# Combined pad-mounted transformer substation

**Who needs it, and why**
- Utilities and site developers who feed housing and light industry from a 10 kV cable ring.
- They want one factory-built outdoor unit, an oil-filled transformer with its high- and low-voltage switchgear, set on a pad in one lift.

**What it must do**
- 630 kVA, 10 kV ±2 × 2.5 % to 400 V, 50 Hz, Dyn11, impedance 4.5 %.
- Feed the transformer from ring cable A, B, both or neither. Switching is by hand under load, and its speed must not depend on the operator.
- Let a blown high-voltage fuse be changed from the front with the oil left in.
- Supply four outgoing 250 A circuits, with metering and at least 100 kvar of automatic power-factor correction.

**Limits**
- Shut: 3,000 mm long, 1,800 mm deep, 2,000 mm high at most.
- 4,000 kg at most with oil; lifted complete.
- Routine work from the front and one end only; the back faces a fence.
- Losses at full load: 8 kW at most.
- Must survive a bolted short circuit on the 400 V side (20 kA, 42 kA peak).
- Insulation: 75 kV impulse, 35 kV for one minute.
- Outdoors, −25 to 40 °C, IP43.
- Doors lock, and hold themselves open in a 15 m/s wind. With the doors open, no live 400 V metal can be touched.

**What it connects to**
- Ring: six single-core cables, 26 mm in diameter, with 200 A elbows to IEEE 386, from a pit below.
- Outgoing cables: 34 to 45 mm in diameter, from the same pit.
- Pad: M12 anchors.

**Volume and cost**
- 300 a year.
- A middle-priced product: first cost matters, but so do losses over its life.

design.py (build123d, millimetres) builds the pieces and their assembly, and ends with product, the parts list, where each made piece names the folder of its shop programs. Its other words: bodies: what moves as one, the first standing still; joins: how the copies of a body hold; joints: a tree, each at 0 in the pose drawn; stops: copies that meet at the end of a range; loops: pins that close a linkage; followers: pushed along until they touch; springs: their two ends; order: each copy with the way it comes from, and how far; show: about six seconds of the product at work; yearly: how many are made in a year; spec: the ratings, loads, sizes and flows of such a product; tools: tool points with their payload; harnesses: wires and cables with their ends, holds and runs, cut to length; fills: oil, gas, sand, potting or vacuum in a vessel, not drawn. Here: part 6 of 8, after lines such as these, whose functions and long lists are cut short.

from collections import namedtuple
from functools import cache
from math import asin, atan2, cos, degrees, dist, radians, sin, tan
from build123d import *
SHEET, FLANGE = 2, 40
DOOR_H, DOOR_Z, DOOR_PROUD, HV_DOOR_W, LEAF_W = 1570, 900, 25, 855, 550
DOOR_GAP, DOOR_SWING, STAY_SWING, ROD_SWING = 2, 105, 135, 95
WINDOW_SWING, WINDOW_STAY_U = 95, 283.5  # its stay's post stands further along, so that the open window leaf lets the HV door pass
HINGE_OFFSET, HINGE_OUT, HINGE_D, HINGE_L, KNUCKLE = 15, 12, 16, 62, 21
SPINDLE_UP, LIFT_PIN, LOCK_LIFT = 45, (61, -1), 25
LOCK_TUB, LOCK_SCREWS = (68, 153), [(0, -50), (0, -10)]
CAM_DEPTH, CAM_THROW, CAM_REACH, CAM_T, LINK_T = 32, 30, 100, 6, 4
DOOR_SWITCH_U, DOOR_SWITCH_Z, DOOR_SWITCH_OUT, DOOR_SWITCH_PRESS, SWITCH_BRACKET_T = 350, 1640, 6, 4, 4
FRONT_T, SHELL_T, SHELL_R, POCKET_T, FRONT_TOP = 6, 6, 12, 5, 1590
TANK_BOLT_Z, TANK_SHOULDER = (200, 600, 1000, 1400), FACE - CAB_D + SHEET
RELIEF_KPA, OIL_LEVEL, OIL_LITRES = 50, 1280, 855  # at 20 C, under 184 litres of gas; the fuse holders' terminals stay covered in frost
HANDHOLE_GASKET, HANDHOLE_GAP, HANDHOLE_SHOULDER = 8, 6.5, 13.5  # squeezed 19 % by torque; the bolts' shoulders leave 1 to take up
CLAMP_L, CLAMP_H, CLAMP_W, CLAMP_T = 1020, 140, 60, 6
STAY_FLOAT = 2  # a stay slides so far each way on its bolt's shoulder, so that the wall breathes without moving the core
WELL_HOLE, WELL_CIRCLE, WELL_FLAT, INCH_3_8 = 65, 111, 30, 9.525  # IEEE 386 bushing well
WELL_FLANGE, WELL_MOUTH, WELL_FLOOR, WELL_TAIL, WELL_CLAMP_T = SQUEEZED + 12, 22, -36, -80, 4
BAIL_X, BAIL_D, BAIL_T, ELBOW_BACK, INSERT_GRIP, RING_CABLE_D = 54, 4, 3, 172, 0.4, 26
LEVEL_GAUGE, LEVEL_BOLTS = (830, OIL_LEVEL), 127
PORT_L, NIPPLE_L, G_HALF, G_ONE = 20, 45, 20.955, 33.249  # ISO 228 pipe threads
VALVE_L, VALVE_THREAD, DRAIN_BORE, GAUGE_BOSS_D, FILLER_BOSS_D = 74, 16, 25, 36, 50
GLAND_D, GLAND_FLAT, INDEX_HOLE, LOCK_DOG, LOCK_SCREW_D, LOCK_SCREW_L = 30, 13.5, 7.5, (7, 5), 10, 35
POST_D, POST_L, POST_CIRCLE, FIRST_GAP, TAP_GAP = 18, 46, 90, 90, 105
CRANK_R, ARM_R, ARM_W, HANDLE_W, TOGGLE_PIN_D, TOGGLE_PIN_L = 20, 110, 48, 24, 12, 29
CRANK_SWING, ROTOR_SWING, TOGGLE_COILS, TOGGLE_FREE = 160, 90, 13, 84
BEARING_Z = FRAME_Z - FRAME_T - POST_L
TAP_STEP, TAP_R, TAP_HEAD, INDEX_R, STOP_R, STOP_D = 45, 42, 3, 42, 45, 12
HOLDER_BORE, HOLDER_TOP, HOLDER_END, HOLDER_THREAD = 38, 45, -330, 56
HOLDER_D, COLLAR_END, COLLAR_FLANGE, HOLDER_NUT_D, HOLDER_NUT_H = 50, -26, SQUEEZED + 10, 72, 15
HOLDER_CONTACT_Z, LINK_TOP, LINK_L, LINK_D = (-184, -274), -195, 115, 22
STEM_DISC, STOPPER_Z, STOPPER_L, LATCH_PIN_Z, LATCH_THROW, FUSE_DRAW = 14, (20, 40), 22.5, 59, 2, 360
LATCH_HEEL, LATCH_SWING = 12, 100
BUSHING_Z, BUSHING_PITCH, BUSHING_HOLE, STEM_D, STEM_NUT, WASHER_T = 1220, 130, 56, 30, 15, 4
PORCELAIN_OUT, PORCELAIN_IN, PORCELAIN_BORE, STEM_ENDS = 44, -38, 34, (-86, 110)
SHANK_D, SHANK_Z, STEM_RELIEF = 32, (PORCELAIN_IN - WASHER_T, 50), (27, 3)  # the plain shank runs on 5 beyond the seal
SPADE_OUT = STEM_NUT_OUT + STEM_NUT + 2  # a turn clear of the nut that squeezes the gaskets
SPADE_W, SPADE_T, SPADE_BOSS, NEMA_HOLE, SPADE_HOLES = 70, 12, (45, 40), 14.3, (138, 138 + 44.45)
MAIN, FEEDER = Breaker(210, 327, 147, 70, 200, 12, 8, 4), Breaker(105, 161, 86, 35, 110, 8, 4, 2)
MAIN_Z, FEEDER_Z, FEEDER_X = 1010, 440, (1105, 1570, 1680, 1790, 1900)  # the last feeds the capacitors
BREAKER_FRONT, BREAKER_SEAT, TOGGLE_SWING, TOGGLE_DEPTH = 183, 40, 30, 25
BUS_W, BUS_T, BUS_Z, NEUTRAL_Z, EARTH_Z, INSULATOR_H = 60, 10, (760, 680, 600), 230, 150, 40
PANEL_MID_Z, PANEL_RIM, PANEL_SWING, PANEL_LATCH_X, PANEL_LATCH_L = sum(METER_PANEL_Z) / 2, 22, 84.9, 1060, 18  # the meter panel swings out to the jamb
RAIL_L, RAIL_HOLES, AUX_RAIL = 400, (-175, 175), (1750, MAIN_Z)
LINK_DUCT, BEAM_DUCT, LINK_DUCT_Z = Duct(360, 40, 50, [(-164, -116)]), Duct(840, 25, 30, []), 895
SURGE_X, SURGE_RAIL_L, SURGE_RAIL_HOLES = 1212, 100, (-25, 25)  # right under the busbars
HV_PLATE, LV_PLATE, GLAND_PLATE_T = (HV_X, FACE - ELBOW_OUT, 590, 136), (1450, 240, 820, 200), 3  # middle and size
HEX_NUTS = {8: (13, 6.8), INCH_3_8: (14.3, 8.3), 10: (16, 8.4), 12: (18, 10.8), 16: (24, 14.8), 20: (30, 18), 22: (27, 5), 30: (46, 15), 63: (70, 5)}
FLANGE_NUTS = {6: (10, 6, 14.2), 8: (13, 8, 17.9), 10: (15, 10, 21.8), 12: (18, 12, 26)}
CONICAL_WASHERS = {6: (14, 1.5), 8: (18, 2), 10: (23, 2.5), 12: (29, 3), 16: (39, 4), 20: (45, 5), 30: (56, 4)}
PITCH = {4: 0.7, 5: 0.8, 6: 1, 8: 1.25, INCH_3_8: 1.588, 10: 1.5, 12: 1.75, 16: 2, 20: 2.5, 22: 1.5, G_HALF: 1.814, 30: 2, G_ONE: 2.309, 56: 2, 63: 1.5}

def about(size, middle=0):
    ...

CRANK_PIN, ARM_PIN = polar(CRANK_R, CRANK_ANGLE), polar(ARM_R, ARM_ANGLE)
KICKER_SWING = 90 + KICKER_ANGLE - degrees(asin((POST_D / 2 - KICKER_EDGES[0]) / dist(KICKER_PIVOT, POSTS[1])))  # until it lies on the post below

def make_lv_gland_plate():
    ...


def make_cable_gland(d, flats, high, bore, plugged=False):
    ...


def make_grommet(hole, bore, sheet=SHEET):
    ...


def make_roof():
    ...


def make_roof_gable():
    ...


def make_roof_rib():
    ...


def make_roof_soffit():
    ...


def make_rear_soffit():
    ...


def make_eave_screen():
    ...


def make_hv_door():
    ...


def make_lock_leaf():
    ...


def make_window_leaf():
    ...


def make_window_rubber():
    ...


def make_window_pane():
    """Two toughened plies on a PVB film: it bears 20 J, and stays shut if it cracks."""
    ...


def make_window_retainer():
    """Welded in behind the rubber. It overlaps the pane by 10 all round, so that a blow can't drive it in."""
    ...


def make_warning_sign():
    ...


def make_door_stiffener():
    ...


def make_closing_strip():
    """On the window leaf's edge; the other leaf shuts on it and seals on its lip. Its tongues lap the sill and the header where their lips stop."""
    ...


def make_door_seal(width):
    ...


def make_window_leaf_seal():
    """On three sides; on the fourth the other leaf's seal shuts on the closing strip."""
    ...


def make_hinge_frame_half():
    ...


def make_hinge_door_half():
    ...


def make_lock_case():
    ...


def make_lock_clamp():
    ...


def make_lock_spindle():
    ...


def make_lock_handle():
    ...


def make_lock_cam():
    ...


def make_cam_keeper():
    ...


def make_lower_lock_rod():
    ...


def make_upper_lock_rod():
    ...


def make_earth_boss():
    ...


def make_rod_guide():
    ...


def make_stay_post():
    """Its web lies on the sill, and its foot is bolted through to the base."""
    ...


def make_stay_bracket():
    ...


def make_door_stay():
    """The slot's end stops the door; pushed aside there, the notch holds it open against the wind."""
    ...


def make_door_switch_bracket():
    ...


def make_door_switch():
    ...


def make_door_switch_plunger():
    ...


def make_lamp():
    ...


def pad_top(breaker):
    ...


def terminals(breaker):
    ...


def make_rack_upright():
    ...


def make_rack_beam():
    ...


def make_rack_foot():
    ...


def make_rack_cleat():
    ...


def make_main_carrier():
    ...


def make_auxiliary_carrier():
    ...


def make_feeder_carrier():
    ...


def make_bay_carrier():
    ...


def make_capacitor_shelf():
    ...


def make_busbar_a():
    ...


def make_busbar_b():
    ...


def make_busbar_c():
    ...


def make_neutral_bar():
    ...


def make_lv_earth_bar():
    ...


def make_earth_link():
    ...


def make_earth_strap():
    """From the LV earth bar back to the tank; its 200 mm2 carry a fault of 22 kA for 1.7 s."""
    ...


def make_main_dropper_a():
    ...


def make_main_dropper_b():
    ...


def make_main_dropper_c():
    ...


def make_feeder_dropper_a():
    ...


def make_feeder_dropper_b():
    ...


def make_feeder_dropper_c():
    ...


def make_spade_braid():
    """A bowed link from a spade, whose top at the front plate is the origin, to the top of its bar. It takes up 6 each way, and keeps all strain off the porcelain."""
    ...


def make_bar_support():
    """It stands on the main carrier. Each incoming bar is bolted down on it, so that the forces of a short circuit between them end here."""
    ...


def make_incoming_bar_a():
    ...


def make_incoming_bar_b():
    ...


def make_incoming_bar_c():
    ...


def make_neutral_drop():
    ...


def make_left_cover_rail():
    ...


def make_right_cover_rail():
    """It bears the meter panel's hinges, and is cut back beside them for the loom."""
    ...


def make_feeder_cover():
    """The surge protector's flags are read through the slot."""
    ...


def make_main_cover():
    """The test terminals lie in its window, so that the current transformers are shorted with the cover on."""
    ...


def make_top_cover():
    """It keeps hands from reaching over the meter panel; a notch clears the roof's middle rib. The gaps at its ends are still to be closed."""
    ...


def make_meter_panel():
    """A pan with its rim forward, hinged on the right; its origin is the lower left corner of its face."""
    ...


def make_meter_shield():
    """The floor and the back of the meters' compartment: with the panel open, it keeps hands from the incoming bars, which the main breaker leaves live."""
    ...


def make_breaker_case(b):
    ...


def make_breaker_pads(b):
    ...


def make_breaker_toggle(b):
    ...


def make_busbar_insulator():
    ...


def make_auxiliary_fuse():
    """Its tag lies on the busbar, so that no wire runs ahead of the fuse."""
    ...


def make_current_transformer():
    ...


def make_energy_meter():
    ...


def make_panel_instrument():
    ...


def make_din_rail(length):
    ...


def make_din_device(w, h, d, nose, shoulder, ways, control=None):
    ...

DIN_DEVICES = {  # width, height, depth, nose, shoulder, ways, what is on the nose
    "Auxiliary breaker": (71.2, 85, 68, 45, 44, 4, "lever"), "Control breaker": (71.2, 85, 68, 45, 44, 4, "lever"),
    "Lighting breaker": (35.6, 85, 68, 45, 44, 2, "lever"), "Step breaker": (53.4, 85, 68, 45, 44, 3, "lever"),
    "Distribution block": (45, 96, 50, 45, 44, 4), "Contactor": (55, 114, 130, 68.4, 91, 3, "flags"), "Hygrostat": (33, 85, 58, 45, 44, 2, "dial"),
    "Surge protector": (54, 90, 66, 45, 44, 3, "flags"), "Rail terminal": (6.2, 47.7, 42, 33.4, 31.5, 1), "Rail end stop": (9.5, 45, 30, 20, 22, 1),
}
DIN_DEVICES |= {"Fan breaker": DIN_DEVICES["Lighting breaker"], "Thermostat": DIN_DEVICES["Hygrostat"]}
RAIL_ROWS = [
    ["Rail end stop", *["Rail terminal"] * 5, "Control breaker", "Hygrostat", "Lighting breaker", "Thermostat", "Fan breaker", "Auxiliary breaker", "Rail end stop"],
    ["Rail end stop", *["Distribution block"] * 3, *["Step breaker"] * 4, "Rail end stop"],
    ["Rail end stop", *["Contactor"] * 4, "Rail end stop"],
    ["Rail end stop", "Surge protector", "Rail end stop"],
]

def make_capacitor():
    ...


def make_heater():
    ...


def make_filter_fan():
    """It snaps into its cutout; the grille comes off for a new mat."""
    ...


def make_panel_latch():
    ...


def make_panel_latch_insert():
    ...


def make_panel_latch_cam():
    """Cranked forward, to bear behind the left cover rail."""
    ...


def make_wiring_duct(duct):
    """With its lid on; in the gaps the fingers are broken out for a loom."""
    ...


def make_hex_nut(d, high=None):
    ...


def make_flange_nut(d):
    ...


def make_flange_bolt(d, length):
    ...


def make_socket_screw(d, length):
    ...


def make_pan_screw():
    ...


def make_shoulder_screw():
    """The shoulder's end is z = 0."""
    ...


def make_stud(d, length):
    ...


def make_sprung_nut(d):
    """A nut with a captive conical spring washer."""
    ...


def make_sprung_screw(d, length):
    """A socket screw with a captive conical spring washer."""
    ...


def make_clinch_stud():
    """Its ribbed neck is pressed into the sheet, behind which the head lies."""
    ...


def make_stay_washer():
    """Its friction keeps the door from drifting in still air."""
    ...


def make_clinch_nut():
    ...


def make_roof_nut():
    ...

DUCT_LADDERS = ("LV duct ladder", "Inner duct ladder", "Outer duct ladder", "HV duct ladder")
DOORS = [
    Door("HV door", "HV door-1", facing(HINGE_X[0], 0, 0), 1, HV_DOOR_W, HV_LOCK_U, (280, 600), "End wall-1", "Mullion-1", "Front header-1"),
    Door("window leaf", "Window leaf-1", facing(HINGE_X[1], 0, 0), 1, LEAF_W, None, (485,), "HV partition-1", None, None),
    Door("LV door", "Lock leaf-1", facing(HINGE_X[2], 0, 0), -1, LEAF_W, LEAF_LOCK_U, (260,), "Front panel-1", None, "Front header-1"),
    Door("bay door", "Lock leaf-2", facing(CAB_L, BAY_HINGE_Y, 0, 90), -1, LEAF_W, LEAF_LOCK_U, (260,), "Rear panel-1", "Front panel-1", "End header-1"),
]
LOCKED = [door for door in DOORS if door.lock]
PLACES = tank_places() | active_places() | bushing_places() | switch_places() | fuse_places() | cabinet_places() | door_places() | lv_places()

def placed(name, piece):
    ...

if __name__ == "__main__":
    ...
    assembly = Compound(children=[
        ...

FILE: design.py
        *placed("LV gland plate", make_lv_gland_plate()),  # LV gland plate
        *placed("Plate stud", make_clinch_stud()),  # Plate stud
        *placed("Plate nut", make_flange_nut(8)),  # Plate nut
        *placed("HV cable grommet", make_grommet(40.3, RING_CABLE_D + 0.4, GLAND_PLATE_T)),  # HV cable grommet
        *placed("LV cable gland", make_cable_gland(63, 68, 43, 44, plugged=True)),  # LV cable gland
        *placed("LV gland locknut", make_hex_nut(63)),  # LV gland locknut
        *placed("Lamp", make_lamp()),  # Lamp
        *placed("Lamp screw", make_pan_screw()),  # Lamp screw
        *placed("Lamp clinch nut", make_clinch_nut()),  # Lamp clinch nut
        *placed("Roof", make_roof()),  # Roof
        *placed("Roof gable", make_roof_gable()),  # Roof gable
        *placed("Roof soffit", make_roof_soffit()),  # Roof soffit
        *placed("Rear soffit", make_rear_soffit()),  # Rear soffit
        *placed("Eave screen", make_eave_screen()),  # Eave screen
        *placed("Roof rib", make_roof_rib()),  # Roof rib
        *placed("Roof stud", make_stud(8, 20)),  # Roof stud
        *placed("Roof nut", make_roof_nut()),  # Roof nut
        *placed("HV door", make_hv_door()),  # HV door
        *placed("Window leaf", make_window_leaf()),  # Window leaf
        *placed("Lock leaf", make_lock_leaf()),  # Lock leaf
        *placed("Window rubber", make_window_rubber()),  # Window rubber
        *placed("Window pane", make_window_pane()),  # Window pane
        *placed("Window retainer", make_window_retainer()),  # Window retainer
        *placed("Warning sign", make_warning_sign()),  # Warning sign
        *placed("Door stiffener", make_door_stiffener()),  # Door stiffener
        *placed("Closing strip", make_closing_strip()),  # Closing strip
        *placed("HV door seal", make_door_seal(HV_DOOR_W)),  # HV door seal
        *placed("Window leaf seal", make_window_leaf_seal()),  # Window leaf seal
        *placed("Leaf seal", make_door_seal(LEAF_W)),  # Leaf seal
        *placed("Hinge frame half", make_hinge_frame_half()),  # Hinge frame half
        *placed("Hinge door half", make_hinge_door_half()),  # Hinge door half
        *placed("Hinge screw", make_socket_screw(6, 10)),  # Hinge screw
        *placed("Hinge nut", make_flange_nut(6)),  # Hinge nut
        *placed("Lock case", make_lock_case()),  # Lock case
        *placed("Lock clamp", make_lock_clamp()),  # Lock clamp
        *placed("Lock screw", make_pan_screw()),  # Lock screw
        *placed("Lock spindle", make_lock_spindle()),  # Lock spindle
        *placed("Lock handle", make_lock_handle()),  # Lock handle
        *placed("Lock cam", make_lock_cam()),  # Lock cam
        *placed("Cam bolt", make_flange_bolt(6, 10)),  # Cam bolt
        *placed("Cam keeper", make_cam_keeper()),  # Cam keeper
        *placed("Lower lock rod", make_lower_lock_rod()),  # Lower lock rod
        *placed("Upper lock rod", make_upper_lock_rod()),  # Upper lock rod
        *placed("Rod pivot screw", make_shoulder_screw()),  # Rod pivot screw
        *placed("Rod guide", make_rod_guide()),  # Rod guide
        *placed("Rod guide screw", make_shoulder_screw()),  # Rod guide screw
        *placed("Stay bracket", make_stay_bracket()),  # Stay bracket
        *placed("Door stay", make_door_stay()),  # Door stay
        *placed("Stay post", make_stay_post()),  # Stay post
        *placed("Stay post bolt", make_flange_bolt(10, 25)),  # Stay post bolt
        *placed("Stay pivot screw", make_shoulder_screw()),  # Stay pivot screw
        *placed("Stay washer", make_stay_washer()),  # Stay washer
        *placed("Stay post screw", make_shoulder_screw()),  # Stay post screw
        *placed("Door switch bracket", make_door_switch_bracket()),  # Door switch bracket
        *placed("Door switch", make_door_switch()),  # Door switch
        *placed("Door switch plunger", make_door_switch_plunger()),  # Door switch plunger
        *placed("Door switch screw", make_socket_screw(4, 35)),  # Door switch screw
        *placed("Earth boss", make_earth_boss()),  # Earth boss
        *placed("Braid bolt", make_flange_bolt(6, 10)),  # Braid bolt
        *placed("Rack foot", make_rack_foot()),  # Rack foot
        *placed("Rack upright", make_rack_upright()),  # Rack upright
        *placed("Rack beam", make_rack_beam()),  # Rack beam
        *placed("Rack cleat", make_rack_cleat()),  # Rack cleat
        *placed("Cleat bolt", make_flange_bolt(8, 16)),  # Cleat bolt
        *placed("Cleat nut", make_flange_nut(8)),  # Cleat nut
        *placed("Rack stud", make_clinch_stud()),  # Rack stud
        *placed("Rack foot nut", make_flange_nut(8)),  # Rack foot nut
        *placed("Main carrier", make_main_carrier()),  # Main carrier
        *placed("Auxiliary carrier", make_auxiliary_carrier()),  # Auxiliary carrier
        *placed("Feeder carrier", make_feeder_carrier()),  # Feeder carrier
        *placed("Rack bolt", make_flange_bolt(6, 12)),  # Rack bolt
        *placed("Busbar insulator", make_busbar_insulator()),  # Busbar insulator
        *placed("Auxiliary fuse", make_auxiliary_fuse()),  # Auxiliary fuse
        *placed("Busbar bolt", make_flange_bolt(8, 20)),  # Busbar bolt
        *placed("Neutral bar", make_neutral_bar()),  # Neutral bar
        *placed("LV earth bar", make_lv_earth_bar()),  # LV earth bar
        *placed("Earth bar bolt", make_flange_bolt(6, 16)),  # Earth bar bolt
        *placed("Earth link", make_earth_link()),  # Earth link
        *placed("Bond bolt", make_flange_bolt(8, 16)),  # Bond bolt
        *placed("Neutral drop", make_neutral_drop()),  # Neutral drop
        *placed("Busbar A", make_busbar_a()),  # Busbar A
        *placed("Busbar B", make_busbar_b()),  # Busbar B
        *placed("Busbar C", make_busbar_c()),  # Busbar C
        *placed("Main dropper A", make_main_dropper_a()),  # Main dropper A
        *placed("Main dropper B", make_main_dropper_b()),  # Main dropper B
        *placed("Main dropper C", make_main_dropper_c()),  # Main dropper C
        *placed("Feeder dropper A", make_feeder_dropper_a()),  # Feeder dropper A
        *placed("Feeder dropper B", make_feeder_dropper_b()),  # Feeder dropper B
        *placed("Feeder dropper C", make_feeder_dropper_c()),  # Feeder dropper C
        *placed("Incoming bar A", make_incoming_bar_a()),  # Incoming bar A
        *placed("Incoming bar B", make_incoming_bar_b()),  # Incoming bar B
        *placed("Incoming bar C", make_incoming_bar_c()),  # Incoming bar C
        *placed("Bar bolt", make_flange_bolt(10, 35)),  # Bar bolt
        *placed("Bar nut", make_sprung_nut(10)),  # Bar nut
        *placed("Dropper screw", make_sprung_screw(8, 20)),  # Dropper screw
        *placed("Earth strap", make_earth_strap()),  # Earth strap
        *placed("Strap screw", make_sprung_screw(12, 25)),  # Strap screw
        *placed("Strap bolt", make_flange_bolt(10, 30)),  # Strap bolt
        *placed("Strap nut", make_sprung_nut(10)),  # Strap nut
        *placed("Spade bolt", make_flange_bolt(12, 40)),  # Spade bolt
        *placed("Spade nut", make_sprung_nut(12)),  # Spade nut
        *placed("Spade braid", make_spade_braid()),  # Spade braid
        *placed("Link screw", make_sprung_screw(10, 25)),  # Link screw
        *placed("Bar support", make_bar_support()),  # Bar support
        *placed("Support bolt", make_flange_bolt(8, 20)),  # Support bolt
        *placed("Support screw", make_flange_bolt(8, 25)),  # Support screw
        *placed("Neutral insulator nut", make_hex_nut(8)),  # Neutral insulator nut
        *placed("Main breaker", make_breaker_case(MAIN)),  # Main breaker
        *placed("Main breaker pads", make_breaker_pads(MAIN)),  # Main breaker pads
        *placed("Main breaker toggle", make_breaker_toggle(MAIN)),  # Main breaker toggle
        *placed("Main terminal screw", make_sprung_screw(12, 25)),  # Main terminal screw
        *placed("Feeder breaker", make_breaker_case(FEEDER)),  # Feeder breaker
        *placed("Feeder breaker pads", make_breaker_pads(FEEDER)),  # Feeder breaker pads
        *placed("Feeder breaker toggle", make_breaker_toggle(FEEDER)),  # Feeder breaker toggle
        *placed("Feeder terminal screw", make_sprung_screw(8, 16)),  # Feeder terminal screw
        *placed("Breaker screw", make_socket_screw(5, 45)),  # Breaker screw
        *placed("Current transformer", make_current_transformer()),  # Current transformer
        *placed("Transformer screw", make_socket_screw(5, 16)),  # Transformer screw
        *placed("Left cover rail", make_left_cover_rail()),  # Left cover rail
        *placed("Right cover rail", make_right_cover_rail()),  # Right cover rail
        *placed("Panel bolt", make_flange_bolt(5, 10)),  # Panel bolt
        *placed("Feeder cover", make_feeder_cover()),  # Feeder cover
        *placed("Main cover", make_main_cover()),  # Main cover
        *placed("Meter panel", make_meter_panel()),  # Meter panel
        *placed("Top cover", make_top_cover()),  # Top cover
        *placed("Panel latch", make_panel_latch()),  # Panel latch
        *placed("Panel latch insert", make_panel_latch_insert()),  # Panel latch insert
        *placed("Panel latch cam", make_panel_latch_cam()),  # Panel latch cam
        *placed("Panel latch nut", make_hex_nut(22)),  # Panel latch nut
        *placed("Meter shield", make_meter_shield()),  # Meter shield
        *placed("Panel earth stud", make_clinch_stud()),  # Panel earth stud
        *placed("Panel earth nut", make_flange_nut(8)),  # Panel earth nut
        *placed("Energy meter", make_energy_meter()),  # Energy meter
        *placed("Meter screw", make_pan_screw()),  # Meter screw
        *placed("Meter clinch nut", make_clinch_nut()),  # Meter clinch nut
        *placed("Voltmeter", make_panel_instrument()),  # Voltmeter
        *placed("Power analyser", make_panel_instrument()),  # Power analyser
        *placed("Capacitor controller", make_panel_instrument()),  # Capacitor controller
        *placed("Bay carrier", make_bay_carrier()),  # Bay carrier
        *placed("Capacitor shelf", make_capacitor_shelf()),  # Capacitor shelf
        *placed("Bay stud", make_clinch_stud()),  # Bay stud
        *placed("Bay nut", make_flange_nut(8)),  # Bay nut
        *placed("Capacitor", make_capacitor()),  # Capacitor
        *placed("Capacitor nut", make_flange_nut(12)),  # Capacitor nut
        *placed("Heater", make_heater()),  # Heater
        *placed("Filter fan", make_filter_fan()),  # Filter fan
        *placed("Heater screw", make_pan_screw()),  # Heater screw
        *placed("Link duct", make_wiring_duct(LINK_DUCT)),  # Link duct
        *placed("Beam duct", make_wiring_duct(BEAM_DUCT)),  # Beam duct
        *placed("DIN rail", make_din_rail(RAIL_L)),  # DIN rail
        *placed("Surge rail", make_din_rail(SURGE_RAIL_L)),  # Surge rail
        *placed("Rail screw", make_pan_screw()),  # Rail screw
        *placed("Rail end stop", make_din_device(*DIN_DEVICES["Rail end stop"])),  # Rail end stop
        *placed("Control breaker", make_din_device(*DIN_DEVICES["Control breaker"])),  # Control breaker
        *placed("Auxiliary breaker", make_din_device(*DIN_DEVICES["Auxiliary breaker"])),  # Auxiliary breaker
        *placed("Lighting breaker", make_din_device(*DIN_DEVICES["Lighting breaker"])),  # Lighting breaker
        *placed("Hygrostat", make_din_device(*DIN_DEVICES["Hygrostat"])),  # Hygrostat
        *placed("Thermostat", make_din_device(*DIN_DEVICES["Thermostat"])),  # Thermostat
        *placed("Fan breaker", make_din_device(*DIN_DEVICES["Fan breaker"])),  # Fan breaker
        *placed("Surge protector", make_din_device(*DIN_DEVICES["Surge protector"])),  # Surge protector
        *placed("Rail terminal", make_din_device(*DIN_DEVICES["Rail terminal"])),  # Rail terminal
        *placed("Distribution block", make_din_device(*DIN_DEVICES["Distribution block"])),  # Distribution block
        *placed("Step breaker", make_din_device(*DIN_DEVICES["Step breaker"])),  # Step breaker
        *placed("Contactor", make_din_device(*DIN_DEVICES["Contactor"])),  # Contactor
    ])


# ---- Pieces, made and bought

GREEN, BLACK, ZINC, TIN = "#36663f paint", "black paint", "zinc steel", "tin"
S235, S355, DC01, GALVANISED = "mild steel S235", "structural steel S355", "steel DC01", "galvanised steel DX51D"
STAINLESS, COPPER = "stainless steel 304", "copper ETP"
PAPER, LAMINATE = "#b98c55 plastic", "#b9bd78 plastic"


def made(material, finish, *names, **more):
    return {name: {"folder": name.lower().replace(" ", "_"), "material": material, "finish": finish, **more} for name in names}


def bought(what, *names, **more):
    return {name: {"bought": what, **more} for name in names}


def unit(name, what, material, finish, grams, *threads, **more):
    return bought(what, name, material=material, finish=finish, grams=grams, **({"threads": list(threads)} if threads else {}), **more)


def male(d, start, end, at=(0, 0)):
    return {"male": True, "d": d, "pitch": PITCH[d], "from": [*at, start], "to": [*at, end]}


def female(d, start, end, at=(0, 0)):
    return male(d, start, end, at) | {"male": False}


def flange_bolts(d, length, *names, kind=""):
    return bought(f"hex flange bolt M{d} x {length}, class 8.8, zinc plated, DIN 6921{kind}", *names, material="steel, class 8.8", finish=ZINC,
                  grams=round(0.0055 * d * d * (length + 3 * d), 1), threads=[male(d, 0, -length)])


def flange_nuts(d, *names):
    return bought(f"serrated flange nut M{d}, class 8, zinc plated, DIN 6923", *names, material="steel, class 8", finish=ZINC,
                  grams=round(0.013 * d**3, 1), threads=[female(d, 0, FLANGE_NUTS[d][1])])


def sprung_nuts(d, *names):
    seat = CONICAL_WASHERS[d][1]
    return bought(f"hexagon nut M{d} with captive conical spring washer, class 8, zinc plated", *names, material="steel, class 8", finish=ZINC,
                  grams=round(0.017 * d**3, 1), threads=[female(d, seat, seat + HEX_NUTS[d][1])])


def sprung_screws(d, length, *names):
    return bought(f"socket cap screw M{d} x {length} with captive conical spring washer, class 8.8, zinc plated", *names, material="steel, class 8.8", finish=ZINC,
                  grams=round(0.0055 * d * d * (length + 3.5 * d), 1), threads=[male(d, 0, CONICAL_WASHERS[d][1] - length)])


def studs(what, d, length, *names, start=0, finish=ZINC):
    return bought(what, *names, material=S235, finish=finish, grams=round(0.0052 * d * d * length, 1), threads=[male(d, start, length)])


PATCHED, SERRATED = ", with locking patch", ", serrated"
LOCK, HINGE, VALVE = "lift-and-turn door lock 80 x 165, keyed", "screw-on cabinet hinge 16 x 62, stainless", "ball valve G1, female, lever, DN 25, 30 bar"
MAIN_NAME, FEEDER_NAME = (f"toggle-operated circuit breaker, moulded case, 3-pole 690 V {rating}" for rating in ("1000 A 50 kA", "250 A 36 kA"))
DOOR_SWITCH = "limit switch 31 wide, plunger, 1 NC 1 NO, 240 V 3 A, with gland M20"
QUARTER_TURN = "quarter-turn latch M22 x 18 with slotted insert and detent"
LV_GLAND = "brass cable gland M63 x 1.5, cable 34 to 45 mm, IP68, with sealing plug"

PIECES = {
    **made(S235, BLACK, "Base long rail", "Base end rail", "Base cross rail", "Tank skid", "Tank rear rail"),
    **made(S355, GREEN, "Tank floor", "Tank shell", "Tank front", "Tank post", "HV rib", "LV rib", "Side rib", "Rear rib", "Hook doubler",
           "Side stiffener", "Lifting hook", "Rib cap", "Tank cover", "Handhole frame", "Handhole cover"),
    **made(S235, GREEN, "Floor pin", "Fuse pocket", "Pocket end", "Rear rim", "Side rim", "Front rim", "Gasket stop", "Fin wall", "Fin tie", "Wall boss", "Gauge boss", "Filler boss",
           "Side gasket stop", "Stay pad", "Drain nipple", "Parking stand", "Rear skirt", "Side skirt", "Cam keeper", "Rod guide", "Stay post", "Stay bracket", "Rack cleat"),
    **made(STAINLESS, "stainless steel", "Earth boss"),
    **made(S235, "steel", "Fin stay"),
    **made(S235, GREEN, "Cover lug", folder="lifting_lug"),
    **made(S235, "#8a3324 paint", "Core lug", folder="lifting_lug"),
    **made(STAINLESS, GREEN, "Bushing plate"),
    **made(DC01, GREEN, "Fin guard", "Drip tray", "Cabinet floor", "End wall", "Front panel", "Rear panel", "Front sill", "End sill",
           "Mullion", "Front header", "End header", "Rear header", "Top rail", "HV partition", "Bay partition", "Left cover rail", "Right cover rail",
           "Roof", "Roof gable", "Roof soffit", "Roof rib", "HV door", "Window leaf", "Lock leaf", "Door stiffener", "Closing strip", "Door switch bracket",
           "Window retainer", "Handhole guard", "Rear soffit"),
    **made(DC01, "light grey paint", "Feeder cover", "Main cover", "Top cover", "Meter panel"),
    **made(GALVANISED, ZINC, "Main carrier", "Auxiliary carrier", "Feeder carrier", "Bay carrier", "Capacitor shelf", "Meter shield"),
    **made(S235, ZINC, "Rack foot", "Rack upright", "Rack beam", "Shaft gland", "Switch frame", "Switch crank", "Drive arm", "Kicker hub", "Rotor hub", "Switch post"),
    **made(S355, ZINC, "Operating shaft", "Toggle pin", "Arm pin", "Kicker", "Lock cam", "Lower lock rod", "Upper lock rod", "Door stay"),
    **made(S235, "red paint", "Operating handle"),
    **made(STAINLESS, "stainless steel", "Well clamp", "Switch index plate", "Tap index plate", "Handle stop", "Carrier cap", "Carrier latch"),
    **made(STAINLESS, "stainless steel", "Carrier stem", threads=[male(10, STEM_DISC, STEM_DISC - 20)]),
    **made("aluminium 5052-H32", "aluminium", "HV gland plate", "LV gland plate"),
    **made("aluminium 5052-H32", "#d9b32c paint", "Warning sign"),
    **made("rubber NBR", "black rubber", "Cover gasket", "Handhole gasket", "Well gasket", "Bushing gasket", "Holder gasket", "Carrier stopper"),
    **made("rubber NBR", "black rubber", "Stem seal", "Gland gasket"),
    **made("grain-oriented electrical steel", "steel", "Outer limb", "Centre limb", "Yoke"),
    **made(S235, "#8a3324 paint", "Yoke clamp", "Clamp gusset", "Core foot", "Core stay"),
    **made(S355, "#8a3324 paint", "End beam", "Beam cheek"),
    **made("copper winding", "copper", "LV winding", "HV winding"),
    **made("insulation winding", PAPER, "Coil former", "Coil barrier", "LV end ring", "HV end ring"),
    **made("pressboard", PAPER, "Clamp liner", "Foot pad", "Limb packer"),
    **made("laminated pressboard", PAPER, "Lead guide", "Lead brace", "Line board", "Phase barrier"),
    **made("densified wood", "beech", "Coil block"),
    **made(COPPER, "copper", "Start lead", "Finish lead", "Star bar", "Riser A", "Riser B", "Riser C", "Neutral riser", "Well conductor", "Switch link"),
    **made(COPPER, "silver", "Moving contact", "Fixed contact", "Tap contact", "Tap bridge"),
    **made("tungsten-copper contact", "steel", "Arcing horn", "Arcing tip"),
    **made(COPPER, TIN, "HV earth bar", "LV earth bar", "Earth link", "Earth strap", "Neutral bar", "Neutral drop",
           *[f"{bar} {phase}" for bar in ("Busbar", "Main dropper", "Feeder dropper", "Incoming bar") for phase in "ABC"]),
    **made(COPPER, "copper", "Bushing stem", threads=[male(STEM_D, *ends) for ends in zip(SHANK_Z, STEM_ENDS)]),
    **made(COPPER, TIN, "Spade", threads=[female(STEM_D, SPADE_OUT, SPADE_OUT + SPADE_BOSS[1])]),
    **made("brass C260", "brass", "Stem washer"),
    **made("brass C360", "brass", "Blade spacer", "Stem cap"),
    **made("brass C360", "brass", "Holder nut", threads=[female(HOLDER_THREAD, 0, HOLDER_NUT_H)]),
    **made("spring steel", "steel", "Toggle spring"),
    **made("spring steel", "steel", "Contact spring", "Tap spring", folder="contact_spring"),
    **made("brass C360", "silver", "Holder contact", "Holder terminal"),
    **made("phosphor bronze", "silver", "Contact fingers", flexible=True),
    **made("porcelain", "#5a2f1c glaze", "Outer porcelain", "Inner porcelain"),
    **made("cast epoxy", "black plastic", "Bushing well"),
    **made("G10 laminate", LAMINATE, "Bearing plate", "Switch deck", "Tap deck", "Fuse board", "Lead cleat", "Ring cleat", "Bar support"),
    **made("filament-wound GRP", LAMINATE, "Switch spacer", "Tap spacer", "Deck spacer", "Rotor sleeve", "Rotor end bush", "Tap sleeve", "Fuse holder"),
    **made("filament-wound GRP", LAMINATE, "Holder collar", threads=[male(HOLDER_THREAD, -2, COLLAR_END)]),
    **made("pultruded GRP", LAMINATE, "Rotor shaft", "Tap shaft"),
    **made("pultruded GRP", LAMINATE, "Carrier rod", threads=[female(10, STEM_DISC, STEM_DISC - 23), female(10, LINK_TOP, LINK_TOP + 23)]),
    **unit("Bushing insert", "screened bushing insert 15 kV 200 A with copper core, cone A, IEEE 386", "rubber EPDM", "black rubber", 550, female(INCH_3_8, WELL_FLOOR, WELL_FLOOR + 22)),
    **unit("Elbow", "screened elbow connector 15 kV 200 A, interface A", "rubber EPDM", "black rubber", 900),
    **unit("Elbow bail", "hold-down bail clip for a 200 A deadbreak elbow", STAINLESS, "stainless steel", 145),
    **unit("Riser braid", "flexible copper braid 360 mm2, 230 long, with pressed ends 60 x 6", COPPER, "copper", 730),
    **unit("Neutral braid", "flexible copper braid 360 mm2, 260 long, with pressed ends 60 x 6", COPPER, "copper", 830),
    **unit("Spade braid", "flexible tinned copper braid 600 mm2 1250 A, 230 long, with pressed ends 60 x 10", COPPER, TIN, 1200),
    **bought("duct ladder tape 420 wide: pressboard sticks 6 x 3.5 at 25 on kraft paper, 1 m", *DUCT_LADDERS, material="pressboard", finish=PAPER, grams=580),
    **unit("Bayonet fuse", "bayonet fuse cartridge 15 kV 65 A, 22 x 115", "filament-wound GRP", "brass", 130, male(10, 0, 20)),
    **unit("Backup fuse", "oil-tight current-limiting HV fuse 292, 12 kV 160 A 50 kA", "porcelain", "white plastic", 3100),
    **unit("Fuse clip", "HV fuse clip for 45 mm caps, 200 A", "phosphor bronze", "silver", 110, flexible=True),
    **unit("Level gauge", "oil level gauge 127 mm centres, M12", "aluminium and clear pa6", "black", 149, *[male(12, 0, -21, (0, y)) for y in about(LEVEL_BOLTS)]),
    **unit("Thermometer", "dial thermometer 80, 0 to 120 C, with drag pointer and pocket G1/2", STAINLESS, "stainless steel", 320, male(G_HALF, 0, -14)),
    **unit("Pressure gauge", "back-entry pressure gauge 63, -1 to 1 bar, G1/2", STAINLESS, "stainless steel", 200, male(G_HALF, 0, -14)),
    **unit("Relief valve", f"pressure relief valve {RELIEF_KPA} kPa with pull ring, G1/2", "brass", "brass", 180, male(G_HALF, 0, -14)),
    **unit("Screw plug", "screw plug DIN908 G1, steel, hexagon socket 17, with seal", S235, ZINC, 130, male(G_ONE, 0, -16)),
    **unit("Drain valve", VALVE, "brass", "nickel", 420,
           *[female(G_ONE, 0, 0) | {"from": [s * VALVE_L / 2, 0, 0], "to": [s * (VALVE_L / 2 - VALVE_THREAD), 0, 0]} for s in (-1, 1)]),
    **unit("Drain lever", VALVE, "steel", "red", 120),
    **unit("Tank seal", "self-adhesive EPDM foam strip 40 x 3", "foam", "black rubber", 80),
    **unit("HV door seal", "self-adhesive EPDM foam strip 20 x 10, 4.7 m", "foam", "black rubber", 140),
    **unit("Window leaf seal", "self-adhesive EPDM foam strip 20 x 10, 2.6 m", "foam", "black rubber", 75),
    **unit("Leaf seal", "self-adhesive EPDM foam strip 20 x 10, 4.1 m", "foam", "black rubber", 120),
    **unit("Window rubber", "EPDM glazing strip, H section for 2 mm sheet and 9 mm glass, 1 m", "rubber EPDM", "black rubber", 165),
    **unit("Window pane", "toughened laminated safety glass 4 + 0.8 PVB + 4, 264 x 248, IK10", "glass", "clear", 1330),
    **unit("HV insect screen", "stainless wire mesh, aperture 0.8, hemmed, 515 x 315", STAINLESS, "stainless steel", 450),
    **unit("Bay insect screen", "stainless wire mesh, aperture 0.8, hemmed, 425 x 315", STAINLESS, "stainless steel", 380),
    **unit("Eave screen", "stainless wire mesh, aperture 0.8, hemmed, 675 x 42", STAINLESS, "stainless steel", 100),
    **unit("Bay grommet", "rubber grommet for a 64 hole", "rubber", "black rubber", 15),
    **unit("Small grommet", "rubber grommet for a 28 hole", "rubber", "black rubber", 5),
    **unit("Earth grommet", "rubber grommet for a 28 hole, bore 15", "rubber", "black rubber", 6),
    **unit("HV cable grommet", "push-through rubber grommet for an M40 hole, cable 26 mm, IP54", "rubber EPDM", "black rubber", 10),
    **unit("LV cable gland", LV_GLAND, "brass", "nickel-plated", 520, male(63, 0, -9)),
    **unit("LV gland locknut", "brass locknut M63 x 1.5", "brass", "nickel-plated", 45, female(63, 0, 5)),
    **bought(HINGE, "Hinge frame half", material=STAINLESS, finish="stainless steel", grams=90,
             threads=[male(6, -HINGE_OUT, -HINGE_OUT - 12, (0, s * KNUCKLE)) for s in (-1, 1)]),

    **bought(HINGE, "Hinge door half", material=STAINLESS, finish="stainless steel", grams=40,
             threads=[female(6, 0, 0) | {"from": [HINGE_OFFSET, 0, 0], "to": [HINGE_OFFSET - 10, 0, 0]}]),
    **unit("Panel latch", QUARTER_TURN, "zinc", "chrome", 33, male(22, 0, 0.2 - PANEL_LATCH_L)),
    **unit("Panel latch insert", QUARTER_TURN, "zinc", "chrome", 26, female(6, 0.2 - PANEL_LATCH_L - LINK_T, 12.2 - PANEL_LATCH_L - LINK_T)),
    **unit("Panel latch cam", "cranked cam 45 for a quarter-turn latch", S235, ZINC, 34),
    **unit("Panel latch nut", "thin nut M22 x 1.5, zinc plated", S235, ZINC, 10, female(22, 0, HEX_NUTS[22][1])),
    **unit("Lock case", LOCK, "zinc", "#c3d3d6 paint", 650, *[female(5, -19, -11, at) for at in LOCK_SCREWS]),
    **unit("Lock spindle", LOCK, "zinc", "chrome", 80, female(6, 0.2 - CAM_DEPTH - CAM_T, 12.2 - CAM_DEPTH - CAM_T)),
    **unit("Lock handle", LOCK, "zinc", "#c3d3d6 paint", 220),
    **unit("Lock clamp", "rear clamp for door lock 80 x 165", GALVANISED, ZINC, 115),
    **unit("Door switch", DOOR_SWITCH, "PA6-GF30", "red plastic", 90),
    **unit("Door switch plunger", DOOR_SWITCH, "stainless steel", "steel", 8),
    **unit("Lamp", "LED cabinet lamp 230 V 6 W, 280 long", "PC V0", "white plastic", 180),
    **unit("Main breaker", MAIN_NAME, "BMC", "dark grey plastic", 13200),
    **unit("Main breaker pads", MAIN_NAME, "silver-plated copper", "silver", 720, *[female(12, pad_top(MAIN), 0.3 * MAIN.d, at) for at in terminals(MAIN)]),
    **unit("Main breaker toggle", MAIN_NAME, "BMC", "black plastic", 45),
    **unit("Feeder breaker", FEEDER_NAME, "BMC", "dark grey plastic", 1275),
    **unit("Feeder breaker pads", FEEDER_NAME, "silver-plated copper", "silver", 77, *[female(8, pad_top(FEEDER), 0.3 * FEEDER.d, at) for at in terminals(FEEDER)]),
    **unit("Feeder breaker toggle", FEEDER_NAME, "BMC", "black plastic", 15),
    **bought("busbar insulator 40 high, stud and insert M8", "Busbar insulator", material="BMC with brass inserts", finish="red plastic", grams=85,
             threads=[male(8, 0, -10), female(8, INSULATOR_H, INSULATOR_H - 14)]),
    **unit("Current transformer", "current transformer 1000/5 A 15 VA with clamping lug, for bar 60 x 10", "PC V0 with iron and copper", "black plastic", 553,
           *[female(5, 0, 0) | {"from": [x, 20, -7], "to": [x, 12, -7]} for x in about(40)]),
    **unit("Energy meter", "three-phase energy meter 3 x 230/400 V 5 A, 2 W", "PC V0 with boards", "grey plastic", 1500),
    **unit("Voltmeter", "digital panel voltmeter 96 x 96, 500 V, 3 W", "PC V0 with boards", "black plastic", 300),
    **unit("Power analyser", "power analyser 96 x 96, 230 V 5 W", "PC V0 with boards", "black plastic", 303),
    **unit("Capacitor controller", "power factor controller 96 x 96, 4 steps, 230 V 5 W", "PC V0 with boards", "black plastic", 350),
    **unit("DIN rail", "DIN rail 35 x 7.5, slotted, 400 long", GALVANISED, ZINC, 135),
    **unit("Surge rail", "DIN rail 35 x 7.5, slotted, 100 long", GALVANISED, ZINC, 34),
    **unit("Auxiliary fuse", "busbar-mounting fuse holder with cartridge fuse 10 x 38 gG 25 A 500 V 100 kA", "PA6-GF30 V0", "black plastic", 95),
    **unit("Auxiliary breaker", "circuit breaker 4-pole C25 400 V 25 kA", "PA6-GF30 V0", "light grey plastic", 272),
    **unit("Control breaker", "circuit breaker 4-pole C6 400 V", "PA6-GF30 V0", "light grey plastic", 272),
    **unit("Lighting breaker", "circuit breaker 2-pole B6 230 V", "PA6-GF30 V0", "light grey plastic", 136),
    **unit("Step breaker", "capacitor-duty miniature circuit breaker 3-pole D63 400 V 25 kA", "PA6-GF30 V0", "light grey plastic", 204),
    **unit("Surge protector", "surge protector type 2 3-pole 40 kA, with built-in back-up fuses 50 kA", "PA6-GF30 V0", "light grey plastic", 380),
    **unit("Hygrostat", "humidity switch (hygrostat) 35 to 95 %, 230 V 5 A", "PA6-GF30 V0", "light grey plastic", 70),
    **unit("Thermostat", "cabinet thermostat switch 0 to 60 C, closing on rise, set to 35 C, 230 V 10 A", "PA6-GF30 V0", "light grey plastic", 70),
    **unit("Fan breaker", "circuit breaker 2-pole C2 230 V", "PA6-GF30 V0", "light grey plastic", 136),
    **unit("Filter fan", "snap-in filter fan for cutout 292, 550 m3/h free, 230 V 60 W, double insulated", "ABS V0 with motor", "light grey plastic", 3400),
    **unit("Heater", "self-limiting PTC cabinet heater 230 V 100 W, double insulated, with thermal fuse", "aluminium", "aluminium", 330),
    **unit("Link duct", "slotted wiring duct 40 x 50 with lid, self-adhesive, 360 long", "PVC", "grey plastic", 120),
    **unit("Beam duct", "slotted wiring duct 25 x 30 with lid, self-adhesive, 840 long", "PVC", "grey plastic", 160),
    **unit("Rail terminal", "test disconnect rail terminal 4 mm2 32 A, with shorting slide for current transformers", "PA6-GF30 V0", "light grey plastic", 9),
    **unit("Distribution block", "distribution block 1-pole 250 A", "PA6-GF30 V0", "light grey plastic", 420),
    **unit("Contactor", "capacitor contactor 3-pole 65 A, coil 230 V AC", "PA6-GF30 V0", "light grey plastic", 556),
    **unit("Rail end stop", "clip-on end stop for DIN rail", "PA6-GF30 V0", "grey plastic", 8),
    **unit("Capacitor", "three-phase power capacitor 30 kvar 400 V, 116 x 280, with discharge resistors", "aluminium", "aluminium", 3000, male(12, 0, -16)),
    **flange_bolts(5, 10, "Panel bolt", kind=SERRATED),
    **flange_bolts(5, 25, "Lead guide bolt", "Brace bolt", kind=PATCHED),
    **flange_bolts(6, 10, "Handle bolt", "Cam bolt", kind=PATCHED),
    **flange_bolts(6, 10, "Braid bolt", kind=SERRATED),
    **flange_bolts(6, 12, "Rack bolt", kind=SERRATED),
    **flange_bolts(6, 16, "Earth bar bolt", kind=SERRATED),
    **flange_bolts(8, 12, "Screen bolt"),
    **flange_bolts(8, 16, "Cleat bolt", "Bond bolt"),
    **flange_bolts(8, 20, "Busbar bolt", "Support bolt"),
    **flange_bolts(8, 25, "Clip bolt", "Contact bolt", "Support screw"),
    **flange_bolts(8, 25, "Lead cleat bolt", kind=PATCHED),
    **flange_bolts(10, 20, "Floor bolt"),
    **flange_bolts(10, 25, "Cover bolt", "Stay post bolt"),
    **flange_bolts(10, 25, "Rim bolt", kind=PATCHED),
    **flange_bolts(10, 30, "Riser bolt", "Strap bolt"),
    **flange_bolts(10, 35, "Bar bolt"),
    **flange_bolts(12, 25, "Core stay bolt", kind=PATCHED),
    **flange_bolts(12, 30, "Foot bolt", "Earth bolt"),
    **flange_bolts(12, 30, "Board bolt", "Line board bolt", kind=PATCHED),
    **flange_bolts(12, 40, "Spade bolt"),
    **flange_nuts(6, "Hinge nut"),
    **flange_nuts(8, "Plate nut", "Guard nut", "Cleat nut", "Rack foot nut", "Bay nut", "Panel earth nut"),
    **flange_nuts(12, "Foot nut", "Core stay nut", "Capacitor nut"),
    **sprung_nuts(8, "Contact nut", "Tap nut", "Clip nut"),
    **sprung_nuts(10, "Riser nut", "Bar nut", "Strap nut", "Well terminal nut"),
    **sprung_nuts(12, "Spade nut"),
    **sprung_nuts(16, "Core tie nut"),
    **sprung_nuts(20, "Yoke nut"),
    **bought("ISO4032 M12", "Level gauge nut"),
    **bought("ISO4032 M8", "Neutral insulator nut"),
    **bought("ISO4035 M30x2", "Gland nut"),
    **unit("Base nut", "weld-on floating cage nut M10, 4 of float each way", S235, "steel", 55, female(10, 0, 8)),
    **unit("Roof nut", "hexagon nut M8 with captive wide washer 28, class 8, zinc plated", "steel, class 8", ZINC, 14, female(8, 0, FLANGE_NUTS[8][1])),
    **unit("Partition bolt", "hexagon bolt M8 x 16 with captive wide washer 28, class 8.8, zinc plated", "steel, class 8.8", ZINC, 22, male(8, 0, -16)),
    **unit("Stem nut", "brass thin nut M30 x 2", "brass", "brass", 140, female(STEM_D, 0, STEM_NUT)),
    **unit("Stem lock nut", "brass thin nut M30 x 2 with stainless conical spring washer", "brass", "brass", 195, female(STEM_D, WASHER_T, WASHER_T + STEM_NUT)),
    **unit("Well clamp nut", "hexagon nut 3/8-16 UNC, stainless", STAINLESS, "stainless steel", 7, female(INCH_3_8, 0, 8.3)),
    **unit("Switch tie rod", "GRP hexagon bolt M10 x 300", "pultruded GRP", LAMINATE, 51, male(10, 0, -300)),
    **unit("Tap tie rod", "GRP hexagon bolt M10 x 205", "pultruded GRP", LAMINATE, 37, male(10, 0, -205)),
    **unit("Tap pin", "GRP dowel pin 5 x 30", "pultruded GRP", LAMINATE, 1.1),
    **unit("Rotor bush", "PTFE-lined plain bush 30 x 34 x 6", "bronze", "brass", 10),
    **unit("Tap thrust washer", "bronze thrust washer 16 x 30 x 0.5", "phosphor bronze", "brass", 2.2),
    **studs("drawn-arc weld stud M8 x 20, steel 4.8", 8, 20, "Roof stud", finish="steel"),
    **studs("headed self-clinching stud M8 x 20, steel, zinc plated", 8, 20, "Plate stud", "Rack stud", "Bay stud", "Panel earth stud", "Guard stud", start=SHEET),
    **studs("flanged weld bolt 3/8-16 x 38, steel", INCH_3_8, 38, "Well stud", start=FRONT_T, finish="steel"),
    **studs("socket set screw M8 x 40, zinc plated, with locking patch", 8, 40, "Lead cleat stud"),
    **studs("threaded rod M20 x 310, class 10.9", 20, 310, "Yoke stud"),
    **studs("threaded rod M16 x 810, class 8.8", 16, 810, "Core tie rod"),
    **bought("shoulder screw 8 x 4.7, M6, stainless, with locking patch", "Rod pivot screw", "Rod guide screw", "Stay pivot screw", "Stay post screw",
             material=STAINLESS, finish="stainless steel", grams=7, threads=[male(6, 0, -6)]),
    **unit("Tank bolt", "hexagon shoulder bolt M6 x 6, shoulder 8 x 4, with captive wide washer 28, class 8.8, zinc plated", "steel, class 8.8", ZINC, 15,
           male(6, -TANK_SHOULDER, -TANK_SHOULDER - FRONT_T)),
    **unit("Stay pad bolt", "hex flange shoulder bolt M12 x 14, shoulder 16 x 10, class 8.8, zinc plated, with locking patch", "steel, class 8.8", ZINC, 52,
           male(12, -CLAMP_T - 2 * STAY_FLOAT, -CLAMP_T - 2 * STAY_FLOAT - 14)),
    **unit("Handhole bolt", "hex flange shoulder bolt M10 x 14, shoulder 13 x 13.5, class 8.8, zinc plated, with locking patch", "steel, class 8.8", ZINC, 38,
           male(10, -HANDHOLE_SHOULDER, -HANDHOLE_SHOULDER - 14)),
    **unit("Tap locking screw", "hexagon set screw with dog point M10 x 35, DIN 561", STAINLESS, "stainless steel", 26, male(LOCK_SCREW_D, 0, LOCK_SCREW_L - LOCK_DOG[1])),
    **sprung_screws(6, 16, "Holder screw"),
    **sprung_screws(8, 16, "Feeder terminal screw"),
    **sprung_screws(8, 20, "Dropper screw"),
    **sprung_screws(8, 45, "Pinch screw"),
    **sprung_screws(10, 25, "Link screw"),
    **sprung_screws(12, 25, "Main terminal screw", "Strap screw"),
    **bought("ISO4762 M4x35", "Door switch screw"),
    **bought("ISO4762 M5x16", "Transformer screw"),
    **bought("ISO4762 M5x45", "Breaker screw"),
    **bought("ISO4762 M6x10", "Hinge screw"),
    **bought("ISO7045 M5x10", "Lamp screw", "Lock screw", "Meter screw", "Rail screw", "Heater screw"),
    **bought("CLINCH M5", "Lamp clinch nut", "Meter clinch nut"),
    **bought("DIN137 M8", "Stay washer"),
    **bought("centre-grooved pin 5 x 30, stainless, ISO 8742", "Rotor pin", "Latch pin", material=STAINLESS, finish="stainless steel", grams=4.6),
    **bought("RIVET 5x11", "Contact rivet"),
    **bought("RIVET 5x3", "Bridge heel"),
    **bought("ORING 12x2.5", "Shaft O-ring"),
}


# ---- Copies by name, and their places


def every(*names):
    return [f"{name}-{k + 1}" for name in names for k in range(len(PLACES[name]))]


def share(k, sets, *names):
    """The copies that belong to set k of so many like sets."""
    return [copy for name in names for size in [len(PLACES[name]) // sets] for copy in every(name)[k * size:(k + 1) * size]]


def last(count, *names):
    return [copy for name in names for copy in every(name)[-count:]]


def point(copy, *local):
    name, number = copy.rsplit("-", 1)
    return [round(v, 4) for v in (PLACES[name][int(number) - 1] * Pos(*(local or (0, 0, 0)))).position]


def way(copy, *local):
    """A direction of the copy's own, its +z if none is given."""
    name, number = copy.rsplit("-", 1)
    return [round(v, 6) + 0 for v in (Rot(*PLACES[name][int(number) - 1].orientation) * Pos(*(local or (0, 0, 1)))).position]


DOOR_SEALS = every("HV door seal", "Window leaf seal", "Leaf seal")
RISERS = every("Riser A", "Riser B", "Riser C", "Neutral riser")
RAILS = every("DIN rail", "Surge rail")
BREAKER_TOGGLES = dict(zip(["main breaker", *[f"feeder {k + 1}" for k in range(len(FEEDER_X))]], every("Main breaker toggle", "Feeder breaker toggle")))
RAIL_COPIES = [[f"{name}-{sum(r.count(name) for r in RAIL_ROWS[:i]) + row[:k + 1].count(name)}" for k, name in enumerate(row)] for i, row in enumerate(RAIL_ROWS)]


def rotor_pins(k):
    return every("Rotor pin")[2 * k:2 * k + 2]


def lock_parts(door, *names):
    return share(LOCKED.index(door), len(LOCKED), *names) if door.lock else []


def welded_to_door(k):
    first = sum(len(door.stiffeners) for door in DOORS[:k])
    stiffeners = every("Door stiffener")[first:first + len(DOORS[k].stiffeners)]
    return stiffeners + share(k, 4, "Stay bracket") + share(k, 8, "Earth boss") + (lock_parts(DOORS[k], "Rod guide") or every("Closing strip", "Window retainer"))


DOOR_TRIM = [["Warning sign-1"], every("Window rubber", "Window pane"), ["Warning sign-2"], []]


# ---- What moves

BODIES, JOINTS, STOPS, LOOPS, FOLLOWERS, SPRINGS = {"frame": ["Base long rail-1"]}, [], [], [], [], []


def joint(name, kind, on, copies, at, axis, span, **more):
    BODIES[name] = copies
    JOINTS.append({"name": name, "type": kind, "on": on, "moves": name, "at": at, "axis": axis, "range": span, **more})


def stop(name, at, *between):
    STOPS.append({"joint": name, "at": at, "between": list(between)})


def unlocked(door):
    return {f"{door.name} handle": LOCK_LIFT, f"{door.name} lock": 90}


for k, door in enumerate(DOORS):
    copies = [door.leaf, DOOR_SEALS[k], *welded_to_door(k), *DOOR_TRIM[k], *share(k, 4, "Hinge door half", "Hinge screw", "Stay pivot screw"), f"Braid bolt-{k + 1}",
              *lock_parts(door, "Lock case", "Lock clamp", "Lock screw", "Rod guide screw")]
    first = unlocked(door) if door.lock else unlocked(DOORS[2]) | {DOORS[2].name: DOOR_SWING}
    swing = DOOR_SWING if door.lock else WINDOW_SWING
    stay, washer, pin = share(k, 4, "Door stay", "Stay washer", "Stay post screw")
    joint(door.name, "hinge", "frame", copies, point(f"Hinge frame half-{3 * k + 2}"), [0, 0, -door.hand], [0, swing], after=first, holds_by=[washer, stay])
    joint(f"{door.name} stay", "hinge", door.name, [stay], point(stay), [0, 0, 1], sorted((0, door.hand * STAY_SWING)))
    LOOPS.append({"type": "slot", "between": [f"{door.name} stay", "frame"], "at": point(pin), "axis": [0, 0, 1], "along": way(stay, 1, 0, 0)})
    stop(door.name, swing, stay, pin)

for door in LOCKED:
    case, spindle, handle, plunger = lock_parts(door, "Lock case", "Lock spindle", "Lock handle", "Door switch plunger")
    lock = f"{door.name} lock"
    joint(lock, "hinge", door.name, lock_parts(door, "Lock spindle", "Lock cam", "Cam bolt", "Rod pivot screw"), point(spindle), way(spindle, 0, 0, door.hand),
          [0, 90], after={f"{door.name} handle": LOCK_LIFT}, holds_by=[handle, case])
    joint(f"{door.name} handle", "hinge", lock, [handle], point(handle, 0, *LIFT_PIN), way(handle, -1, 0, 0), [0, LOCK_LIFT], holds_by="hand")
    for end, rod, guide in zip(("lower", "upper"), lock_parts(door, "Lower lock rod", "Upper lock rod"), lock_parts(door, "Rod guide screw")):
        joint(f"{door.name} {end} rod", "hinge", lock, [rod], point(rod), way(rod), sorted((0, -door.hand * ROD_SWING)))
        LOOPS.append({"type": "slot", "between": [f"{door.name} {end} rod", door.name], "at": point(guide, 0, 0, 2.5), "axis": way(rod), "along": [0, 0, 1]})
    joint(f"{door.name} switch", "slide", "frame", [plunger], point(plunger, 0, 12, 12.5), way(plunger, 0, 1, 0), [DOOR_SWITCH_PRESS - 6, DOOR_SWITCH_PRESS])
    FOLLOWERS.append({"joint": f"{door.name} switch", "between": [plunger, door.leaf], "toward": 1})

ON_METER_PANEL = ("Panel earth nut", "Meter clinch nut", "Energy meter", "Meter screw", "Voltmeter", "Power analyser", "Capacitor controller")
joint("meter panel", "hinge", "frame", every("Meter panel", "Panel earth stud", *ON_METER_PANEL, "Panel latch", "Panel latch nut") + last(2, "Hinge door half", "Hinge screw"),
      point(*last(1, "Hinge frame half")), [0, 0, 1], [0, PANEL_SWING], holds_by=["Panel latch cam-1", "Left cover rail-1"],
      after=unlocked(DOORS[2]) | {DOORS[2].name: DOOR_SWING, DOORS[1].name: WINDOW_SWING, "meter panel latch": 90})
joint("meter panel latch", "hinge", "meter panel", every("Panel latch insert", "Panel latch cam") + last(1, "Cam bolt"), point("Panel latch-1"), way("Panel latch-1"), [0, 90],
      holds_by=["Panel latch insert-1", "Panel latch-1"])
stop("meter panel", 0, "Meter panel-1", "Left cover rail-1")
stop("meter panel", PANEL_SWING, "Meter panel-1", "Front panel-1")

for k, name in enumerate(("switch A", "switch B")):
    gland, handle, arm, spring = (f"{piece}-{k + 1}" for piece in ("Shaft gland", "Operating handle", "Drive arm", "Toggle spring"))
    joint(f"{name} handle", "hinge", "frame", share(k, 3, "Operating shaft", "Shaft O-ring", "Operating handle", "Handle bolt") + [f"Switch crank-{k + 1}", f"Toggle pin-{k + 1}"],
          point(gland), [0, -1, 0], [0, CRANK_SWING], after={f"{name} rotor": ROTOR_SWING})
    joint(f"{name} rotor", "hinge", "frame", share(k, 2, "Drive arm", "Rotor shaft", "Rotor sleeve", "Rotor end bush", "Contact spring", "Moving contact", "Arcing tip", "Blade spacer")
          + [f"Rotor hub-{k + 1}", *rotor_pins(k), f"Arm pin-{k + 1}"], point(gland, 0, 0, BEARING_Z), [0, 1, 0], [0, ROTOR_SWING])
    kicker, hub = share(k, 2, "Kicker", "Kicker hub")
    joint(f"{name} kicker", "hinge", "frame", [kicker, hub], point(hub, 0, 0, POST_L / 2), [0, 1, 0], [0, KICKER_SWING])
    FOLLOWERS.append({"joint": f"{name} kicker", "between": [kicker, f"Arm pin-{k + 1}"], "toward": 1})
    stop(f"{name} kicker", KICKER_SWING, kicker, share(k, 3, "Switch post")[1])
    SPRINGS.append({"copy": spring, "from": [f"{name} handle", point(spring)], "to": [f"{name} rotor", point(spring, 0, 0, dist(CRANK_PIN, ARM_PIN) - TOGGLE_PIN_D)]})
    for end in (0, 1):
        stop(f"{name} handle", end * CRANK_SWING, handle, share(k, 3, "Handle stop")[end])
        stop(f"{name} rotor", end * ROTOR_SWING, arm, share(k, 3, "Switch post")[end])

TAP_FREE, TAP_LOCK_OUT = 4 * 360, 18 * 360
joint("tap changer", "hinge", "frame", share(2, 3, "Operating shaft", "Shaft O-ring", "Operating handle", "Handle bolt", "Rotor hub") + rotor_pins(2)
      + every("Tap shaft", "Tap bridge", "Bridge heel", "Tap spring", "Tap sleeve", "Tap pin", "Tap thrust washer"), point("Shaft gland-3"), [0, -1, 0], [-2 * TAP_STEP, 2 * TAP_STEP],
      after={"tap lock": TAP_FREE}, holds_by=["Tap locking screw-1", "Tap index plate-1"])
joint("tap lock", "screw", "tap changer", ["Tap locking screw-1"], point("Tap locking screw-1"), [0, -1, 0], [0, TAP_LOCK_OUT], pitch=PITCH[LOCK_SCREW_D], comes_out=True)
stop("tap changer", -2 * TAP_STEP, "Operating handle-3", "Handle stop-5")
stop("tap changer", 2 * TAP_STEP, "Operating handle-3", "Handle stop-6")

for k in range(3):
    name, (holder, latch, cap) = f"fuse {k + 1}", share(k, 3, "Fuse holder", "Carrier latch", "Carrier cap")
    # Latched, the hook under the holder's shoulder holds the carrier; drawn, it hangs on the operator's stick
    joint(name, "turn-slide", "frame", share(k, 3, "Carrier rod", "Carrier stem", "Carrier stopper", "Carrier cap", "Latch pin", "Bayonet fuse"),
          point(holder), way(holder), {"slide": [0, FUSE_DRAW], "turn": [-180, 180]}, comes_out=True, after={f"{name} latch": 90}, holds_by="hand")
    joint(f"{name} latch", "hinge", name, [latch], point(latch), [-1, 0, 0], [0, LATCH_SWING], holds_by=[latch, cap])

for name, toggle in BREAKER_TOGGLES.items():
    joint(name, "hinge", "frame", [toggle], point(toggle), [1, 0, 0], [0, TOGGLE_SWING], holds_by=[toggle, toggle.replace(" toggle", "")])

joint("drain valve", "hinge", "frame", ["Drain lever-1"], point("Drain valve-1"), way("Drain valve-1"), [0, 90], holds_by=["Drain lever-1", "Drain valve-1"])


# ---- Joins


def joined(how, copies, *hosts):
    """Each copy to its host; the hosts take equal shares."""
    return [[copy, hosts[k * len(hosts) // len(copies)], how] for k, copy in enumerate(copies)]


ON_SHELL = every("Side rib", "Rear rib", "Rib cap", "Hook doubler", "Side stiffener", "Lifting hook", "Rear rim", "Side rim", "Fin wall", "Fin guard",
                 "Handhole frame", "Stay pad") + every("Wall boss")[:3]
ON_FRONT = every("Bushing plate", "Fuse pocket", "Pocket end", "Tank post", "HV rib", "LV rib", "Gauge boss", "Filler boss", "Drain nipple",
                 "Parking stand", "Drip tray") + every("Wall boss")[3:6]
CABINET_WALLS = every("End wall", "Front panel", "Rear panel", "Front sill", "End sill", "HV partition", "Bay partition")
CABINET_SEAMS = {
    "Front sill-1": ["End wall-1", "Front panel-1", "Mullion-1"], "Front header-1": ["End wall-1", "Front panel-1", "Mullion-1"],
    "End sill-1": ["Front panel-1", "Rear panel-1"], "End header-1": ["Front panel-1", "Rear panel-1"], "Rear header-1": ["End wall-1", "Rear panel-1"],
    "HV partition-1": ["Mullion-1", "Rear header-1", "Left cover rail-1", "Rack cleat-1"], "Top rail-1": ["End wall-1"], "Top rail-2": ["Rear panel-1"],
    "Bay partition-1": ["Front panel-1", "Rear panel-1", "Right cover rail-1", "Rack cleat-2"],
}
ROOF_STUD_HOSTS = ["Roof soffit-1"] * 3 + ["Rear soffit-1"] * 3 + ["Roof gable-1", "Rear soffit-1", "Roof gable-2"]
CLINCHED = {
    "HV partition-1": every("Lamp clinch nut")[:4], "Bay partition-1": every("Lamp clinch nut")[4:] + every("Bay stud"),
    "Meter panel-1": every("Meter clinch nut", "Panel earth stud"), "Cabinet floor-1": every("Plate stud", "Rack stud"), "Handhole guard-1": every("Guard stud"),
}
